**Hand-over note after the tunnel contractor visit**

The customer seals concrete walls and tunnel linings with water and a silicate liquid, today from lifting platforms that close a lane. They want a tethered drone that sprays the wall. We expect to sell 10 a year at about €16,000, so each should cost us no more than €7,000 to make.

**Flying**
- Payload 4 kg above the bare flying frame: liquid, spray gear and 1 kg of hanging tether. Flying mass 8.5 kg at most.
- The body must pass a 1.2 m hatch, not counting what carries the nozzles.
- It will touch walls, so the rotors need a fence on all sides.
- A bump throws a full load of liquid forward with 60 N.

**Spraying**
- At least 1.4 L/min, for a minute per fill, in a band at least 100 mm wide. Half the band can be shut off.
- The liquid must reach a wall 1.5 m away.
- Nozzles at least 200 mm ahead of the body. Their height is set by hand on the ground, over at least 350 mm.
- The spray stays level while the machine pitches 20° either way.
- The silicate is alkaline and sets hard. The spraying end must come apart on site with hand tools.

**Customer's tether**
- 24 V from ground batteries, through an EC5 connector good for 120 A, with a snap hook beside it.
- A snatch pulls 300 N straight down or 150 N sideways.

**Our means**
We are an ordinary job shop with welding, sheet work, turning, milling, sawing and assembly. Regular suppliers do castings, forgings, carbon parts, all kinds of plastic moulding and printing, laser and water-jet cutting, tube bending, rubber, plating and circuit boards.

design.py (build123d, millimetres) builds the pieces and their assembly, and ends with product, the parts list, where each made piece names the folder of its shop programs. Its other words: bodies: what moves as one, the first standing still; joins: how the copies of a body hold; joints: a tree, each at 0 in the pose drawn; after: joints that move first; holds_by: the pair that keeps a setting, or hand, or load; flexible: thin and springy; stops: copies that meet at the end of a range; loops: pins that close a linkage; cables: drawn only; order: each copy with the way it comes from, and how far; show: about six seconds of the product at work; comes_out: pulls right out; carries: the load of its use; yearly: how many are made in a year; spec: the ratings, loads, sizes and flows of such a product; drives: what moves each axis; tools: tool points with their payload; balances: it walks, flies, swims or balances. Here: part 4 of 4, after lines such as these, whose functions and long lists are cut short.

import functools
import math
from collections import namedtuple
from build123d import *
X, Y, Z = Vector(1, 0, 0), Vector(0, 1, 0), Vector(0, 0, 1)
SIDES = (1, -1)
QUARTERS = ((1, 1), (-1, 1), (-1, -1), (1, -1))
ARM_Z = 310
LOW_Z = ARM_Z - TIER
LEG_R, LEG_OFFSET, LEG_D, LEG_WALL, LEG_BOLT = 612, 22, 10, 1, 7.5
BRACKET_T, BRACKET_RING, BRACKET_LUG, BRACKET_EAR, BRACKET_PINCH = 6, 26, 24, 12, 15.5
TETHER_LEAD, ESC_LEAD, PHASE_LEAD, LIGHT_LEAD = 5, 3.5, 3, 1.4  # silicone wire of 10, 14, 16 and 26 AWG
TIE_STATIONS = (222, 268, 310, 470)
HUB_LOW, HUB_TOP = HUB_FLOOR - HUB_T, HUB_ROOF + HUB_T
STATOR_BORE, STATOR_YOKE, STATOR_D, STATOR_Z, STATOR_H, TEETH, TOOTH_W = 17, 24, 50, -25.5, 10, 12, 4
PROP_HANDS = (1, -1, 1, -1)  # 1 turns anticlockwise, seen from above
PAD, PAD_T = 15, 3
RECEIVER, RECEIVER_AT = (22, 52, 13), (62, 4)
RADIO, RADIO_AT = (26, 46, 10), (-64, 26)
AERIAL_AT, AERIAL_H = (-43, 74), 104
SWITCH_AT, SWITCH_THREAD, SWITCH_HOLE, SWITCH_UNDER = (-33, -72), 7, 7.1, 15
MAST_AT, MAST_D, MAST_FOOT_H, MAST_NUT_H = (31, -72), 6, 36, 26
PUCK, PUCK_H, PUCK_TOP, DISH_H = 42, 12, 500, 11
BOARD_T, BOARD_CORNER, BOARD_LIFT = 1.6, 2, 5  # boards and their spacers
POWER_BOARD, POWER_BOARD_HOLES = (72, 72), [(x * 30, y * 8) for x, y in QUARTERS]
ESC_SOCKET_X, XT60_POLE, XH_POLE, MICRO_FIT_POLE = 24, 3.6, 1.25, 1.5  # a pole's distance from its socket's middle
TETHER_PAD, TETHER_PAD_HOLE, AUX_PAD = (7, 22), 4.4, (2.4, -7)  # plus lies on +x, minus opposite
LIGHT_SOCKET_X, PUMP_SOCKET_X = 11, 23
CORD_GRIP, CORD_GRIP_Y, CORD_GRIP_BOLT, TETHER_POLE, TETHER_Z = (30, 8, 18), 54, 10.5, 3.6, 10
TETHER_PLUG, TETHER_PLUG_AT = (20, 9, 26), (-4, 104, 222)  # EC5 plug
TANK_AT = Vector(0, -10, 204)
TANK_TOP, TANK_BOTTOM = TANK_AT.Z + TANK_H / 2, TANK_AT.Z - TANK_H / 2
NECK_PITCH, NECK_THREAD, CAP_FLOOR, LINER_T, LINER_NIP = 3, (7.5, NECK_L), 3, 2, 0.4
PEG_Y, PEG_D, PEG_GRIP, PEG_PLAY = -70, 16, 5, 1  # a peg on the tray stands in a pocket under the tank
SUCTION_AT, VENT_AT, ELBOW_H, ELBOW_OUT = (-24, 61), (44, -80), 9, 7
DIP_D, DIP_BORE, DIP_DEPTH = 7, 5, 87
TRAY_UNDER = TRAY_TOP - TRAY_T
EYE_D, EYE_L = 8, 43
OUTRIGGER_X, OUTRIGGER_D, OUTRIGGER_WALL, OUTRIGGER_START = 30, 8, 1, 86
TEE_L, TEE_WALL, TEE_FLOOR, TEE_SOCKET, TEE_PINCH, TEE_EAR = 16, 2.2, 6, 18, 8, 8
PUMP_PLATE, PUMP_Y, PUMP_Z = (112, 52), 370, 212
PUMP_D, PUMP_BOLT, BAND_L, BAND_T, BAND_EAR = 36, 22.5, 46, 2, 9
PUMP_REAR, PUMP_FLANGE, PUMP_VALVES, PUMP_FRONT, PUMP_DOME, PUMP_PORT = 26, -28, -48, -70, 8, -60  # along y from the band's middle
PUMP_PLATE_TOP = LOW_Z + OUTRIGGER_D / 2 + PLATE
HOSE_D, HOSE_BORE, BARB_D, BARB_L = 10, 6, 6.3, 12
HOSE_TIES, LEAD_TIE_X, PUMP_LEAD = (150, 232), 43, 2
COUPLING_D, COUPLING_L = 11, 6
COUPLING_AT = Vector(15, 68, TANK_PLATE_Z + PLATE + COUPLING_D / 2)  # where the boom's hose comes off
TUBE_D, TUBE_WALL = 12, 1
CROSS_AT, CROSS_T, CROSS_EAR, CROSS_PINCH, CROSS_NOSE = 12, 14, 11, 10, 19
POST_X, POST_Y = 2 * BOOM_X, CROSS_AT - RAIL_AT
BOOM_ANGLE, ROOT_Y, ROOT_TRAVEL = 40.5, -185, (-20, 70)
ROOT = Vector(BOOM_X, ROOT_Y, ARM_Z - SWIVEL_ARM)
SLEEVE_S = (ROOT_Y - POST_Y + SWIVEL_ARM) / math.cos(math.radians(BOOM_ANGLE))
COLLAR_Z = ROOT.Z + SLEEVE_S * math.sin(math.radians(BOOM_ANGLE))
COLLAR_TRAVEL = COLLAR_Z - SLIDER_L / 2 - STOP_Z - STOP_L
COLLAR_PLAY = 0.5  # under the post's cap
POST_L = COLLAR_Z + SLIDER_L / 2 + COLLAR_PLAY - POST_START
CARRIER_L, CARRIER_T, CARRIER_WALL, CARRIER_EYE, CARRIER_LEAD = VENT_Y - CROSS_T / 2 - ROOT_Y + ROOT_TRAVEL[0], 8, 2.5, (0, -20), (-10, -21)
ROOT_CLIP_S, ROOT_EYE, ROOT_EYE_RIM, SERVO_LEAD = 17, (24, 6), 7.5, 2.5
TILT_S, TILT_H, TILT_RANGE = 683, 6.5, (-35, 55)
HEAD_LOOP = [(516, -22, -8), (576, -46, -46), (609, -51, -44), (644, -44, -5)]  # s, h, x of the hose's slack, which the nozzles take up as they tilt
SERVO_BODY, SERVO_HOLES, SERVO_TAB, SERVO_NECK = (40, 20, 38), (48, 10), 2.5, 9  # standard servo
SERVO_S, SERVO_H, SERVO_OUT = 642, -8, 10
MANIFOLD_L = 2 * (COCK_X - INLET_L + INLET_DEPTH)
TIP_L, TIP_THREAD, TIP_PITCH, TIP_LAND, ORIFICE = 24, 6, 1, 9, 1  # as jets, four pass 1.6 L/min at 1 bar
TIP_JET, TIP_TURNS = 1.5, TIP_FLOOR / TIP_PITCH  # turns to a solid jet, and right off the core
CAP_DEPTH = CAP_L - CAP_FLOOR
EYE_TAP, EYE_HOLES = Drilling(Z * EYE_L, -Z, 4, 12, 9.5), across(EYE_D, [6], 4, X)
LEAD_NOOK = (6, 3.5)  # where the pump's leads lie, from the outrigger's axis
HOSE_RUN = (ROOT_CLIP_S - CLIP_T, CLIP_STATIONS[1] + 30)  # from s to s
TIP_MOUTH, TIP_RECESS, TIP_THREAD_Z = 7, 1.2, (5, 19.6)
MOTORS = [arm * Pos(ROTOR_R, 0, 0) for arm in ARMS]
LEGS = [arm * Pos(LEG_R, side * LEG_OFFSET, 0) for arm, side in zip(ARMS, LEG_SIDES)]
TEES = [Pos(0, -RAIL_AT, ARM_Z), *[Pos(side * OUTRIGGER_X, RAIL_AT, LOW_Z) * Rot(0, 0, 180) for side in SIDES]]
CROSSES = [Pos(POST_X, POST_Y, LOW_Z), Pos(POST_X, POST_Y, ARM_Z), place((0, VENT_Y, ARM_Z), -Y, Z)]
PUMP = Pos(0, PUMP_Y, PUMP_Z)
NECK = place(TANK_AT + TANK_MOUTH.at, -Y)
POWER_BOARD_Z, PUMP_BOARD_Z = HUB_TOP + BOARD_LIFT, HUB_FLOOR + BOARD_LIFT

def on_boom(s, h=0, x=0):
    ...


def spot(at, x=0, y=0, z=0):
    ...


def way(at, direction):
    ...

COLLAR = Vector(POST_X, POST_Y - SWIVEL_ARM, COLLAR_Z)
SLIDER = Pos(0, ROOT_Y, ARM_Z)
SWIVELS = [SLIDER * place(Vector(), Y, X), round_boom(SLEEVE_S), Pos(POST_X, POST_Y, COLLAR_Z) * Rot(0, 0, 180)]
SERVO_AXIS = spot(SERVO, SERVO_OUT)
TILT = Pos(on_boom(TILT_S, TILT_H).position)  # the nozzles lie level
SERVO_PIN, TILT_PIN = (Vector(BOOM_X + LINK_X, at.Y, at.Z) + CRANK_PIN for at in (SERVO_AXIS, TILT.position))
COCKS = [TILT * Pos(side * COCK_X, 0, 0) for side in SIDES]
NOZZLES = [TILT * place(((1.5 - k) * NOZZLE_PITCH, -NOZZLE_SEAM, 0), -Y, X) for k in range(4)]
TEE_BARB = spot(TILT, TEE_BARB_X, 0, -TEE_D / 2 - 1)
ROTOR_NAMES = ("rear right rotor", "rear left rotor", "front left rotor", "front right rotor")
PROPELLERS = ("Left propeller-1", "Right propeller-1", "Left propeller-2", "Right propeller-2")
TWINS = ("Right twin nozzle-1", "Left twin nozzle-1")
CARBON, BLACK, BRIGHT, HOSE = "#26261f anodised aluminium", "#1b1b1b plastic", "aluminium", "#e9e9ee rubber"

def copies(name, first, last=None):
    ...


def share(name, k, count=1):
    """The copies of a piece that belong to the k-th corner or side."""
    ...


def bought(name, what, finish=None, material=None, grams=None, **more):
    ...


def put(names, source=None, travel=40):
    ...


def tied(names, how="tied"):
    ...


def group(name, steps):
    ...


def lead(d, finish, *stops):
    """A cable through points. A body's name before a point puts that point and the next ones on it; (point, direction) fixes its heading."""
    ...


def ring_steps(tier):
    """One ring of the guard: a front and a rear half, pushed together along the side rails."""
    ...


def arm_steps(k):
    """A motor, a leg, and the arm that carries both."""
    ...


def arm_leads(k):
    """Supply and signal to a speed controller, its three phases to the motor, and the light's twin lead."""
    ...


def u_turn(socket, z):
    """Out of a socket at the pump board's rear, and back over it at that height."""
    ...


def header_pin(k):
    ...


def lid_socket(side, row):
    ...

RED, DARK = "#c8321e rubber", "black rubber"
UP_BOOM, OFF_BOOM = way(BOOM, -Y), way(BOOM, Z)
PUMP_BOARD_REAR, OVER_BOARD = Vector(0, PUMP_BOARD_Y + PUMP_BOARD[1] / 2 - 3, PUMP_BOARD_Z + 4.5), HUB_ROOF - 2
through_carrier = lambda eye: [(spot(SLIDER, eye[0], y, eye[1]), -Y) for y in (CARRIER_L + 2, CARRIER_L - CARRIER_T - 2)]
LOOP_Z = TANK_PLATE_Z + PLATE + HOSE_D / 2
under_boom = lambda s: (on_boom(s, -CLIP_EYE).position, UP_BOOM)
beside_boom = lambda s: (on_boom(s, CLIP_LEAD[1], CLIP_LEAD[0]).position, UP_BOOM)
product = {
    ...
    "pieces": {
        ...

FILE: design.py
        # Screws in tapped metal go in with threadlocker; the others have nylon-insert nuts.
        **{name: {"bought": size, "finish": "stainless steel"} for name, size in {
            "Guard screw": "ISO7380 M2.5x16", "Corner screw": "ISO7380 M2.5x20", "Tee screw": "ISO4762 M2.5x12", "Tee nut": "ISO10511 M2.5",
            "Bracket screw": "ISO4762 M3x12",
            "Leg bolt": "ISO4762 M3x30", "Leg nut": "ISO10511 M3", "Root screw": "ISO4762 M3x20", "Hub screw": "ISO4762 M3x6", "Shaft washer": "ISO7089 M3",
            "Shaft screw": "ISO7380 M3x6", "Propeller screw": "ISO7380 M3x12", "Motor bolt": "ISO7380 M3x35", "Saddle screw": "ISO4762 M3x14",
            "Deck screw": "ISO7380 M3x8",
            "Board screw": "ISO4762 M3x14", "Board nut": "ISO10511 M3", "Grip screw": "ISO4762 M3x25", "Grip nut": "ISO10511 M3",
            "Aerial nut": "ISO4035 M6", "Mast bolt": "ISO4762 M3x10", "Peg screw": "ISO7380 M4x8", "Hanger screw": "ISO4762 M3x35",
            "Tray screw": "ISO4762 M3x10", "Eye screw": "ISO7380 M4x10", "Block bolt": "ISO4762 M3x40", "Block nut": "ISO10511 M3",
            "Pump bolt": "ISO4762 M3x55",
            "Pump nut": "ISO10511 M3", "Pump head screw": "ISO4762 M3x45", "Nose screw": "ISO4762 M3x14", "Pinch screw": "ISO4762 M3x10",
            "Swivel bolt": "ISO4762 M4x45", "Swivel washer": "ISO7089 M4",
            "Swivel nut": "ISO10511 M4", "Head screw": "ISO7380 M3x6", "Servo screw": "ISO4762 M3x8", "Link screw": "ISO7380 M2.5x6",
            "Set screw": "ISO4026 M3x5", "Rodding screw": "ISO7380 M4x6", "Plug pin": "ISO2338 2x20", "Heel pin": "ISO2338 3x18", "Cock pin": "ISO2338 2x6",
            "Lock pin": "ISO2338 3x24", "Friction washer": "ISO7089 M4", "Cock clip": "DIN6799 4"}.items()},
        **bought("Set insert", "INSERT M3x4"), **bought("Crank insert", "INSERT M2.5x4"), **bought("Rodding insert", "INSERT M4x4"),
        **bought("Core insert", "INSERT M6x7"),
    },
    "bodies": {
        "frame": ["Lower hub plate-1"],
        **{name: [PROPELLERS[k], *[copy
                                   for piece in ("Motor shaft", "Shaft sleeve", "Motor bell", "Magnet ring", "Shaft washer", "Shaft screw", "Propeller cap")
                                   for copy in share(piece, k)],
                  *share("Bearing inner ring", k, 2), *share("Propeller screw", k, 2)] for k, name in enumerate(ROTOR_NAMES)},
        "root slider": ["Swivel clamp-1", "Swivel liner-1", "Hose carrier-1", "Swivel bolt-1", "Friction washer-1", "Swivel washer-1", "Swivel nut-1"],
        "boom": ["Boom-1", "Boom heel-1", "Heel pin-1", "Root clip-1", *copies("Hose clip", 1, 2), "Boom hose-1", *copies("Lead grommet", 1, 3),
                 *copies("Head clamp", 1, 2), *copies("Pinch screw", 4, 8), "Head plate-1", *copies("Head cheek", 1, 2), *copies("Head screw", 1, 8),
                 *copies("Pivot bush", 1, 2), "Servo case-1", *copies("Servo screw", 1, 4)],
        "sleeve": ["Swivel clamp-2", "Swivel liner-2"],
        "collar": ["Swivel clamp-3", "Swivel liner-3", "Swivel bolt-2", "Friction washer-2", "Swivel washer-2", "Swivel nut-2"],
        "servo arm": ["Servo output-1", "Link bush-1", "Link screw-1"],
        "link": ["Link-1"],
        "nozzle bar": ["Manifold-1", "Manifold tee-1", "Link bush-2", "Link screw-2", "Hose clamp-9", *TWINS, *copies("Set screw", 1, 3),
                       *copies("Nozzle core", 1, 4), *copies("Tip O-ring", 1, 4), *copies("Set insert", 1, 3), "Crank insert-1",
                       *copies("Core O-ring", 1, 4), *copies("Manifold O-ring", 1, 4), *copies("Rodding screw", 1, 2), *copies("Rodding washer", 1, 2),
                       *copies("Rodding insert", 1, 2), *copies("Core insert", 1, 4)],
        **{f"cock {k + 1}": share("Cock", k) + share("Cock O-ring", k) + share("Tail O-ring", k) + share("Cock clip", k) + share("Cock pin", k) for k in range(2)},
        **{f"tip {k + 1}": share("Nozzle tip", k) for k in range(4)},
        "pump rotor": ["Pump rotor-1"],
        "tank cap": ["Tank cap-1", "Cap liner-1"],
    },
    "joins": [
        *[[a, b, how] for k in range(4) for a, b, how in [
            (f"Plug pin-{k + 1}", f"Arm plug-{k + 1}", "press"), (f"Arm plug-{k + 1}", f"Arm-{k + 1}", "glue"), (f"Leg cap-{k + 1}", f"Leg-{k + 1}", "glue"),
            (f"Foot plug-{k + 1}", f"Leg-{k + 1}", "press"),
            (f"Lock pin-{2 * k + 1}", f"Arm clamp-{2 * k + 1}", "press"), (f"Lock pin-{2 * k + 2}", f"Leg bracket-{2 * k + 1}", "press"),
            (f"Stator core-{k + 1}", f"Motor base-{k + 1}", "glue"), (f"Magnet ring-{k + 1}", f"Motor bell-{k + 1}", "glue"),
            (f"Motor shaft-{k + 1}", f"Motor bell-{k + 1}", "press"),
            (f"Light strip-{k + 1}", f"Corner bend-{k + 5}", "glue"), (f"ESC saddle-{k + 1}", f"ESC-{k + 1}", "glue"),
            (f"Bearing outer ring-{2 * k + 2}", f"Motor base-{k + 1}", "press"),
            *[(clamp, f"Arm-{k + 1}", "clamp") for clamp in share("Leg bracket", k, 2) + share("Arm clamp", k, 2)],
            *[(strap, f"Arm-{k + 1}", "tie") for strap in share("Arm tie", k, len(TIE_STATIONS)) + share("ESC tie", k, 2)],
            *[(strap, f"ESC-{k + 1}", "tie") for strap in share("ESC tie", k, 2)],
            (f"Tank cushion-{k + 1}", "Tank plate-1", "glue")]],
        *[[a, b, how] for k, clip in enumerate(("Hose clip-1", "Hose clip-2", "Root clip-1")) for a, b, how in [
            (clip, "Boom-1", "clamp"), ("Boom hose-1", clip, "press"), (f"Lead grommet-{k + 1}", clip, "press"),
            (f"Swivel liner-{k + 1}", f"Swivel clamp-{k + 1}", "snap")]],
        *[[a, b, "glue"] for pad, seat, unit in zip(copies("Foam pad", 1, 8), ["Deck-1"] * 4 + ["Upper hub plate-1"] * 4,
                                                    ["Flight controller-1"] * 4 + ["Receiver-1"] * 2 + ["Telemetry radio-1"] * 2)
          for a, b in ((pad, seat), (pad, unit))],
        *[[a, b, how] for k in (1, 2) for a, b, how in [
            (f"Outrigger-{k}", f"Outrigger tee-{k}", "glue"), (f"Outrigger tee-{k}", "Rail-1", "clamp"), ("Outrigger block-1", f"Outrigger-{k}", "clamp"),
            ("Pump strap-1", f"Outrigger-{k}", "clamp"), (f"Bed strip-{k}", "Tray-1", "glue"), (f"Tank grommet-{k}", "Tank-1", "press"),
            (f"Tank elbow-{k}", f"Tank grommet-{k}", "press"), (f"Cross clamp-{k}", "Post-1", "clamp"),
            (f"Cross clamp-{k}", f"Rail-{4 * k - 1}", "clamp"), (f"Strut clamp-{k}", "Strut-1", "clamp"), (f"Head clamp-{k}", "Boom-1", "clamp"),
            (f"Pivot bush-{k}", f"Head cheek-{k}", "press"), (f"Cock pin-{k}", f"Cock-{k}", "press"),
            (f"Hose tie-{k}", "Outrigger-1", "tie"), (f"Hose tie-{k}", "Delivery hose-1", "tie")]],
        *[join for k, (name, spigot) in enumerate([("Tank hose-1", "Tank elbow-1"), ("Tank hose-1", "Coupling nipple-1"), ("Suction hose-1", "Check valve-1"),
                                                   ("Suction hose-1", "Pump head-1"), ("Vent hose-1", "Tank elbow-2"), ("Delivery hose-1", "Pump head-1"),
                                                   ("Delivery hose-1", "Hose coupling-1")])
          for join in ([name, spigot, "press"], [f"Hose clamp-{k + 1}", name, "clamp"])],
        ["Vent hose-1", "Vent pipe-1", "press"], ["Coupling tie-1", "Hose coupling-1", "tie"], ["Coupling tie-1", "Tank plate-1", "tie"],
        ["Lead tie-1", "Pump plate-1", "tie"],
        ["Strut-1", "Strut tee-1", "glue"], ["Strut tee-1", "Rail-7", "clamp"], ["Cross clamp-3", "Strut-1", "clamp"],
        ["Cross clamp-3", "Vent pipe-1", "clamp"],
        ["Post cap-1", "Post-1", "glue"], ["Post stop-1", "Post-1", "glue"], ["Strut stop-1", "Strut-1", "glue"],
        ["Boom heel-1", "Boom-1", "glue"], ["Heel pin-1", "Boom heel-1", "press"], ["Dip tube-1", "Tank elbow-1", "press"],
        ["Mast-1", "Mast nut-1", "glue"], ["Mast-1", "Mast dish-1", "glue"], ["Compass puck-1", "Mast dish-1", "glue"],
        # The knurled inserts are melted in, not pressed cold
        ["Crank insert-1", "Manifold tee-1", "press"],
        *[[insert, seat, "press"] for insert, seat in zip(copies("Set insert", 1, 3), ("Manifold tee-1", *TWINS))],
        *[[insert, twin, "press"] for k, twin in enumerate(TWINS) for insert in share("Rodding insert", k) + share("Core insert", k, 2)],
        ["Tank neck-1", "Tank-1", "weld"],  # spin-welded
        ["Cap liner-1", "Tank cap-1", "press"],
    ],
    "joints": [
        *[{"name": name, "type": "hinge", "on": "frame", "moves": name, "at": spot(MOTORS[k], z=STATOR_Z), "axis": Z * PROP_HANDS[k]}
          for k, name in enumerate(ROTOR_NAMES)],
        # Two bolts lock the boom. The collar sets it from 9 to 40.5 degrees, and the root, slid forward, on to 48: 400 of nozzle height.
        {"name": "boom root", "type": "slide", "on": "frame", "moves": "root slider", "at": [0, ROOT_Y, ARM_Z], "axis": -Y, "range": ROOT_TRAVEL,
         "after": {"post collar": 0},
         "holds_by": ["Swivel liner-1", "Strut-1"]},
        {"name": "boom", "type": "hinge", "on": "root slider", "moves": "boom", "at": ROOT, "axis": -X, "holds_by": ["Friction washer-1", "Boom heel-1"]},
        {"name": "boom sleeve", "type": "slide", "on": "boom", "moves": "sleeve", "at": on_boom(SLEEVE_S).position, "axis": UP_BOOM,
         "holds_by": ["Swivel liner-2", "Boom-1"]},
        {"name": "post collar", "type": "slide", "on": "frame", "moves": "collar", "at": [POST_X, POST_Y, COLLAR_Z], "axis": Z,
         "range": [-COLLAR_TRAVEL, COLLAR_PLAY], "after": {"boom root": 0},
         "holds_by": ["Swivel liner-3", "Post-1"]},
        {"name": "nozzle tilt", "type": "hinge", "on": "boom", "moves": "nozzle bar", "at": TILT.position, "axis": -X, "range": TILT_RANGE},
        {"name": "servo", "type": "hinge", "on": "boom", "moves": "servo arm", "at": SERVO_AXIS, "axis": -X, "range": TILT_RANGE},
        {"name": "link", "type": "hinge", "on": "servo arm", "moves": "link", "at": SERVO_PIN, "axis": X},
        # Each cock shuts with a quarter turn that takes the front of its wing outward.
        *[{"name": f"cock {k + 1}", "type": "hinge", "on": "nozzle bar", "moves": f"cock {k + 1}", "at": COCKS[k].position, "axis": Z * side, "range": [0, 90],
           "holds_by": [f"Cock O-ring-{k + 1}", TWINS[k]]} for k, side in enumerate(SIDES)],
        *[{"name": f"tip {k + 1}", "type": "screw", "on": "nozzle bar", "moves": f"tip {k + 1}", "at": at.position, "axis": -Y, "pitch": TIP_PITCH,
           "range": [0, 360 * TIP_TURNS],
           "comes_out": True, "holds_by": [f"Tip O-ring-{k + 1}", f"Nozzle tip-{k + 1}"]} for k, at in enumerate(NOZZLES)],
        {"name": "pump", "type": "hinge", "on": "frame", "moves": "pump rotor", "at": PUMP.position, "axis": Y},
        # To be filled, the tank is uncoupled at the check valve and the vent pipe, lifted 5 off its peg against the cushions, and drawn out forward.
        {"name": "tank cap", "type": "screw", "on": "frame", "moves": "tank cap", "at": NECK.position, "axis": -Y, "pitch": NECK_PITCH,
         "range": [0, 360 * CAP_DEPTH / NECK_PITCH], "comes_out": True, "holds_by": ["Cap liner-1", "Tank neck-1"]},
    ],
    "stops": [{"joint": "post collar", "at": COLLAR_PLAY, "between": ["Swivel liner-3", "Post cap-1"]},
              {"joint": "post collar", "at": -COLLAR_TRAVEL, "between": ["Swivel liner-3", "Post stop-1"]},
              {"joint": "boom root", "at": ROOT_TRAVEL[0], "between": ["Hose carrier-1", "Cross clamp-3"]},
              {"joint": "boom root", "at": ROOT_TRAVEL[1], "between": ["Swivel liner-1", "Strut stop-1"]},
              *[{"joint": f"cock {k + 1}", "at": at, "between": [f"Cock pin-{k + 1}", TWINS[k]]} for k in range(2) for at in (0, 90)]],
    "loops": [{"between": ["sleeve", "collar"], "at": COLLAR, "axis": X}, {"between": ["link", "nozzle bar"], "at": TILT_PIN, "axis": X}],
    # At 300 KV a rotor gives 0.032 N m an ampere. Hover with the whole payload takes 0.5 N m, 0.55 in front.
    # Full throttle is 6000 rpm, 0.9 N m, 29 A and 39 N a rotor: 1.8 times the loaded weight.
    "drives": [
        *[{"joint": name, "by": [f"Stator core-{k + 1}", f"Magnet ring-{k + 1}"], "rated": 0.6, "peak": 0.9, "speed": 6000 * 6}
          for k, name in enumerate(ROTOR_NAMES)],
        {"joint": "servo", "by": ["Servo case-1", "Servo output-1"], "rated": 0.6, "peak": 1.5, "speed": 300},
        {"joint": "pump", "by": ["Pump motor-1", "Pump rotor-1"], "rated": 0.03, "peak": 0.1, "speed": 3000 * 6},
    ],
    "tools": [{"on": "Tray-1", "at": TANK_AT, "payload_kg": 4}],
    # Supply. The ground batteries give 24 V through a fused isolator, which is the stop: it cuts every drive. The tether ends at the blue plug.
    # 24 V, 49 A in loaded hover and 118 A at full throttle: EC5 plug (120 A) > 10 AWG leads, soldered into the power board
    # > four XT60 sockets (30 A steady, 60 A peak) > 40 A speed controllers (29 A each) > three phases to each motor.
    # There are no encoders or brakes: the controllers read back-EMF.
    # 5 V, 1 A (0.62 A used): power board > own fuse and converter > flight controller's power socket > receiver, radio, compass and arming switch.
    # The same lead brings the tether's voltage, divided by 11, to the flight controller.
    # 24 V, 3 A: power board > fuse > soldered lead > pump board, with a suppressor diode against reversal; each of its three branches has a self-resetting fuse.
    # 24 V, 0.63 A: pump board > latched Micro-Fit socket, which takes no other lead > pump motor, switched by a transistor from the flight controller (full, half, off).
    # 5 V, 3 A (2.5 A at stall): pump board > the header's servo rail, which feeds nothing but the tilt servo.
    # The receiver's motor cut and the arming switch stop the rotors.
    # 12 V, 1 A: pump board > four light strips, by twin leads along the arms.
    "cables": [
        *[cable for k in range(4) for cable in arm_leads(k)],
        *[lead(TETHER_LEAD, finish, ((pole * TETHER_PAD[0], TETHER_PAD[1], POWER_BOARD_Z + BOARD_T + TETHER_LEAD / 2), Y),
               *[((pole * TETHER_POLE, y, HUB_TOP + TETHER_Z), Y) for y in (CORD_GRIP_Y - CORD_GRIP[1], 82)], ((pole * 4 - 2, 108, 302), -Z),
               (Vector(TETHER_PLUG_AT) + Vector(pole * 5.5, 0, TETHER_PLUG[2]), -Z)) for pole, finish in ((1, RED), (-1, DARK))],
        *[lead(2, finish, *u_turn(PUMP_BOARD_REAR + X * pole * XH_POLE, OVER_BOARD), ((pole * XH_POLE, 4, OVER_BOARD), -Y),
               ((pole * AUX_PAD[0], AUX_PAD[1], POWER_BOARD_Z), Z)) for pole, finish in ((1, RED), (-1, DARK))],
        lead(2.5, RED, ((0, 3 - POWER_BOARD[1] / 2, POWER_BOARD_Z + 4.5), -Y), ((0, -46, POWER_BOARD_Z + 4.5), -Y), ((0, -60, 352), Z), (0, -46, 378),
             (-5, -26, 381), lid_socket(-1, -1)),
        *[lead(PUMP_LEAD, finish, (PUMP_BOARD_REAR + X * (PUMP_SOCKET_X + pole * MICRO_FIT_POLE), Y), (30 + pole, 102, 288), (39 + pole, 112, 222),
               *[((OUTRIGGER_X + LEAD_NOOK[0], y, LOW_Z + LEAD_NOOK[1] + pole), Y) for y in (HOSE_TIES[0] - 6, 300)],
               *[((LEAD_TIE_X + pole, PUMP_Y + y, PUMP_PLATE_TOP + PUMP_LEAD / 2 + 0.1), Y) for y in (-30, 8)], (40 + pole, 404, LOW_Z + 18),
               (24, 420 - 2 * pole, PUMP_Z - 4), (spot(PUMP, pole * 11, PUMP_REAR + 5), -Y)) for pole, finish in ((1, RED), (-1, DARK))],
        lead(3, DARK, (PUMP_BOARD_REAR - X * PUMP_SOCKET_X, Y), (-21, 99, 322), (-14, 80, 350), (header_pin(3), -Y)),
        # The servo's lead and the boom's hose each have a loop on the tank plate, which pays out when the boom's root slides forward
        lead(SERVO_LEAD, DARK, (header_pin(1), Y), ((-20, 51, 367), -X), ((-29, 41, 366), -Y), (-27, -30, 358), (-19, -60, 350), (-20, -90, 334),
             ((-28, -100, 300), -Z), ((-34, -82, LOOP_Z), Y), ((-34, -60, LOOP_Z), Y), ((-22, -48, LOOP_Z), X), ((-10, -60, LOOP_Z), -Y),
             ((-10, -86, LOOP_Z), -Y), "root slider", *through_carrier(CARRIER_LEAD), (spot(SLIDER, -1, 14, -29), (0.5, -1, 0)),
             "boom", beside_boom(ROOT_CLIP_S - 6), beside_boom(570), on_boom(596, -9, -28).position,
             (on_boom(SERVO_S - SERVO_BODY[0] / 2, SERVO_H, -52).position, UP_BOOM)),
        lead(2, DARK, ((*Vector(RECEIVER_AT) + Vector(0, 9, HUB_TOP + PAD_T + RECEIVER[2] - 5),), Z), (54, 14, 360), (30, 16, 378), lid_socket(1, 2)),
        lead(2, RED, ((RADIO_AT[0], RADIO_AT[1] - RADIO[1] / 2, HUB_TOP + 8), -Y), (-60, -8, 346), (-36, -6, 374), (-18, -6, 379), lid_socket(-1, 0)),
        lead(2.5, DARK, ((RADIO_AT[0], RADIO_AT[1] + RADIO[1] / 2, HUB_TOP + 8), Y), ((AERIAL_AT[0] - 5, AERIAL_AT[1], HUB_TOP + 10), X)),
        lead(2.5, DARK, ((MAST_AT[0], MAST_AT[1] + 18, PUCK_TOP - PUCK_H), -Z), ((MAST_AT[0] - 1, MAST_AT[1] + 4.5, 450), -Z),
             ((MAST_AT[0] - 1, MAST_AT[1] + 4.5, 410), -Z), (20, -44, 386), lid_socket(1, -2)),
        lead(2, RED, ((*SWITCH_AT, HUB_TOP - SWITCH_UNDER), -Y), ((-28, -96, 323), Z), (-22, -76, 351), (-14, -42, 379), lid_socket(-1, -2)),
        lead(HOSE_D, HOSE, *[(COUPLING_AT - Y * (COUPLING_L / 2 + y), -Y) for y in (0, BARB_L)],
             *[((x, y, LOOP_Z), heading) for x, y, heading in ((-15, 23, -X), (-33, 23, -X), (-63, -7, -Y), (-33, -37, X), (0, -70, -Y))],
             "root slider", *through_carrier(CARRIER_EYE), (spot(SLIDER, 36, 10, -21), (0.55, -0.8, 0.2)),
             "boom", (on_boom(HOSE_RUN[0], ROOT_EYE[1], ROOT_EYE[0]).position, UP_BOOM)),
        lead(HOSE_D, HOSE, "boom", under_boom(HOSE_RUN[1]), *[on_boom(*at).position for at in HEAD_LOOP],
             "nozzle bar", (TEE_BARB - Z * BARB_L, Z), (TEE_BARB, Z)),
        *[lead(1.2, "steel", spot(LEGS[k], -LEG_D / 2 - BRACKET_T - 6, 0, LEG_BOLT), end)
          for k, end in ((2, spot(TEES[0], -TUBE_D / 2 - TEE_WALL, TEE_SOCKET, 1)), (3, spot(CROSSES[1], CROSS_EAR / 2, CROSS_PINCH + 2, 4)))],
    ],
    "order": [
        *ring_steps(0), *ring_steps(1), *[step for k in range(4) for step in arm_steps(k)],
        *[group(f"swivel {k}", [put(share("Swivel clamp", k)), put(share("Swivel liner", k), way(at, Z), 20)]) for k, at in enumerate(SWIVELS)],
        group("strut", [put("Strut-1"), put("Strut stop-1", -Y, 240), put("@swivel 0", Y, 160), put("Hose carrier-1", Y, 160), put("Cross clamp-3", Y, 70),
                        put("Vent pipe-1", Z, 50), put("Nose screw-3", -Y), put("Pinch screw-3", -Z), put(copies("Strut clamp", 1, 2), Y)]),
        group("lower hub", [put("Lower hub plate-1"), put(copies("Board spacer", 5, 8), Z), put("Pump board-1", Z), put(copies("Board screw", 5, 8), Z),
                            put(copies("Board nut", 5, 8), -Z), put(copies("Hub spacer", 1, 4), Z), put(copies("Hub screw", 31, 34), -Z)]),
        group("tank plate", [put("Tank plate-1"), put(copies("Tank cushion", 1, 4), -Z), put("Hose coupling-1", Z), *tied(["Coupling tie-1"])]),
        group("upper hub", [put("Upper hub plate-1"), put(copies("Board spacer", 1, 4), Z), put("Power board-1", Z), put(copies("Board screw", 1, 4), Z),
                            put(copies("Board nut", 1, 4), -Z), put(copies("Deck post", 1, 4), Z), put(copies("Deck screw", 1, 4), -Z), put("Aerial-1", Z),
                            put("Aerial nut-1", -Z), put("Arming switch-1", -Z), put("Switch nut-1", Z), put("Cord grip-1", Z), put("Grip cap-1", Z),
                            put(copies("Grip screw", 1, 2), Z), put(copies("Grip nut", 1, 2), -Z)]),
        group("suction", [put("Tank elbow-1"), put("Dip tube-1", -Z)]), group("cap", [put("Tank cap-1"), put("Cap liner-1", Y)]),
        group("tank", [put("Tank-1"), put("Tank neck-1", -Y), put(copies("Tank grommet", 1, 2), Z), put("@suction", Z, 100), put("Tank elbow-2", Z),
                       put("@cap", -Y), *tied(["Tank hose-1"], "threaded"), put("Coupling nipple-1", Y, 20), *tied(copies("Hose clamp", 1, 2), "threaded")]),
        group("pump", [put(["Pump motor-1", "Pump rotor-1"]), put("Pump housing-1", -Y), put("Pump diaphragm-1", -Y), put("Pump head-1", -Y),
                       put(copies("Pump head screw", 1, 4), -Y, 50)]),
        group("tray", [put("Tray-1"), put("Tether eye-1", -Z), put("Eye screw-1", Z), put("Tank peg-1", Z), put("Peg screw-1", -Z),
                       put(copies("Bed strip", 1, 2), Z)]),
        *[group(f"cock {k}", [put(share("Cock", k)), put(share("Cock pin", k), -Z, 25), put(share("Cock O-ring", k), -Z, 20), put(share("Tail O-ring", k), -Z, 10)])
          for k in range(2)],
        *[group(f"core {k}", [put(share("Nozzle core", k)), put(share("Core O-ring", k), Y, 12), put(share("Tip O-ring", k), -Y)]) for k in range(4)],
        *[group(f"twin {k}", [put(TWINS[k]), put(share("Set insert", k + 1), -Z), put(share("Rodding insert", k), -X * side),
                              put(share("Core insert", k, 2), -Y), put(f"@cock {k}", Z), put(share("Cock clip", k), -X, 12),
                              put(share("Rodding washer", k), -X * side), put(share("Rodding screw", k), -X * side), put(f"@core {2 * k}", -Y),
                              put(f"@core {2 * k + 1}", -Y), put(share("Nozzle tip", k, 2), -Y)]) for k, side in enumerate(SIDES)],
        group("linkage", [put("Manifold tee-1"), put("Set insert-1", -Z), put("Crank insert-1", -X), put("Link bush-2", -X), put("Link-1", -X),
                          put("Link screw-2", -X)]),
        group("manifold", [put("Manifold-1"), put(copies("Manifold O-ring", 2, 4), X, 60)]),
        group("head", [put("Head cheek-1"), put("Pivot bush-1", -X), put(["Servo case-1", "Servo output-1"], X, 50), put(copies("Servo screw", 1, 4), X),
                       put("Link bush-1", X), put("@linkage", X), put("Link screw-1", X), put("Head plate-1", OFF_BOOM), put(copies("Head clamp", 1, 2), X, 60),
                       put("Head cheek-2", X), put("Pivot bush-2", X), put(copies("Head screw", 1, 8), OFF_BOOM), put("@manifold", X, MANIFOLD_L),
                       put("Set screw-1", -Z), put("Manifold O-ring-1", -X, 10), put("@twin 0", X), put("@twin 1", -X), put(copies("Set screw", 2, 3), -Z, 12)]),
        group("boom", [put("Boom-1"), put("Root clip-1", -UP_BOOM), put("Boom heel-1", -UP_BOOM), put("Heel pin-1", X), put("Hose clip-1", UP_BOOM, 520),
                       put("@swivel 1", UP_BOOM, 280), put("Hose clip-2", UP_BOOM, 220), put(copies("Pinch screw", 4, 6), -X),
                       put(copies("Lead grommet", 1, 3), UP_BOOM, 12), put("@head", UP_BOOM, 60), put(copies("Pinch screw", 7, 8), X, 12),
                       *tied(["Boom hose-1"], "threaded")]),
        put("@ring 0"), put(copies("Upright", 1, 12), Z), put(copies("Guard sleeve", 1, 12), -Z), put(copies("Guard screw", 1, 12), -Z),
        put("@ring 1", Z), put(copies("Guard sleeve", 13, 24), Z), put(copies("Guard screw", 13, 20), Z),
        *[put(share("Light strip", k), Y * y) for k, (_, y) in enumerate(QUARTERS)],
        put("@strut", Y), *[put(f"@arm {k}", Z, ARM_Z + 20) for k in range(4)], put(copies("Corner screw", 1, 4), Z),
        put("@lower hub", -Z), put(copies("Hub screw", 11, 30), -Z), put(copies("Hanger spacer", 1, 4), -Z), put("@tank plate", -Z),
        put(copies("Hanger rod", 1, 4), -Z), put(copies("Hanger screw", 1, 4), Z, 50),
        put("@upper hub", Z), put(copies("Hub screw", 1, 10) + copies("Root screw", 1, 10), Z), put("Mast foot-1", Z), put(copies("Mast bolt", 1, 4), Z),
        put(copies("Outrigger", 1, 2), -Y), put("Outrigger block-1", -Y), put(copies("Tee screw", 1, 3), Z), put(copies("Tee nut", 1, 3), -Z),
        put("@tray", -Z), put(copies("Tray screw", 1, 4), -Z), put(copies("Block bolt", 1, 2), -Z, 50), put(copies("Block nut", 1, 2), Z, 15),
        put("Pump plate-1", Z), put("Pump cradle-1", Z), put("@pump", Z), put("Pump band-1", Z),
        put("Pump strap-1", -Z), put(copies("Pump bolt", 1, 2), Z, 65), put(copies("Pump nut", 1, 2), -Z),
        # The hoses are pushed on over their barbs with the clips already on them
        *tied(["Delivery hose-1", *copies("Hose clamp", 6, 8)], "threaded"), *tied([*copies("Hose tie", 1, 2), "Lead tie-1"]),
        put("Deck-1", Z), put(copies("Deck screw", 5, 8), Z), put(copies("Foam pad", 1, 8), Z),
        put(["Flight controller-1", "Receiver-1", "Telemetry radio-1"], Z),
        put("Mast nut-1", Z), put("Mast-1", Z), put("Mast dish-1", Z), put("Compass puck-1", Z), put("Tether plug-1", Y),
        put("Friction washer-1", X), put("@boom", X), put("Swivel bolt-1", -X, 50), put("Swivel washer-1", X), put("Swivel nut-1", X),
        put("Friction washer-2", X), put("@swivel 2", X), put("Post stop-1", X), put("Post-1", Z, POST_L + 20), put("Post cap-1", Z),
        put("Swivel bolt-2", X, 50), put("Swivel washer-2", -X), put("Swivel nut-2", -X),
        put(copies("Pinch screw", 1, 2), -X, 15), put(copies("Nose screw", 1, 2), Z, 20), *tied(["Hose clamp-9"], "threaded"),
        {"put": ["@tank"], "path": [Z * (PEG_GRIP + 0.3), -Y * 320, -Z * ARM_Z]}, put("Check valve-1", Y, 20),
        *tied(["Suction hose-1", "Vent hose-1", *copies("Hose clamp", 3, 5)], "threaded"),
        *[{"put": [name], "path": [-Z * 15, X * x * 20, -Z * ARM_Z]} for name, (x, _) in zip(PROPELLERS, QUARTERS)],
        put(copies("Propeller cap", 1, 4), -Z), put(copies("Propeller screw", 1, 8), -Z),
    ],
    "show": [
        {"move": {**dict.fromkeys(ROTOR_NAMES, 720), "pump": 720, "nozzle tilt": -30}, "seconds": 1.5, "steady": True},
        {"move": {**dict.fromkeys(ROTOR_NAMES, 1800), "pump": 1800, "nozzle tilt": 45}, "seconds": 2, "steady": True},
        {"move": {**dict.fromkeys(ROTOR_NAMES, 2880), "pump": 2880, "nozzle tilt": 28, "post collar": -190, "boom root": 0}, "seconds": 2, "steady": True},
        {"move": {**dict.fromkeys(ROTOR_NAMES, 3600), "pump": 3600, "nozzle tilt": 0, "post collar": 0, "boom root": 0}, "seconds": 1.5, "steady": True},
    ],
    "carries": [{"on": ["Tray-1"], "newtons": 40}],
    # The tether's snatch at 1 m/s is 300 N straight or 150 N sideways; a bump against the wall throws the full tank forward with 60 N.
    "spec": {"size": [987.85, None, None], "grams": 4500, "volts": 24, "loads": [
        *[{"on": "Tether eye-1", "newtons": newtons, "way": pull, "at": [0, 0, TRAY_UNDER - EYE_L + EYE_HOLES[0].at.Z]} for newtons, pull in ((300, -Z), (150, Y))],
        {"on": "Tank peg-1", "newtons": 60, "way": -Y}], "flows": [
        {"of": "water", "bar": 0, "in": [*SUCTION_AT, TANK_TOP - DIP_DEPTH + 2], "out": spot(PUMP, -PUMP_D / 2, PUMP_PORT), "bore": 3},
        {"of": "water", "bar": 1, "in": spot(PUMP, PUMP_D / 2, PUMP_PORT), "out": COUPLING_AT - Y * BARB_L, "bore": 3},
        *[{"of": "water", "bar": 1, "in": TEE_BARB + Z * 3, "out": spot(NOZZLES[3 * k], z=TIP_L - TIP_RECESS - 0.5),
           "open": {f"cock {k + 1}": 0, f"tip {3 * k + 1}": 360 * TIP_JET}, "shut": {f"cock {k + 1}": 90}, "bore": 1} for k in range(2)]]},
}
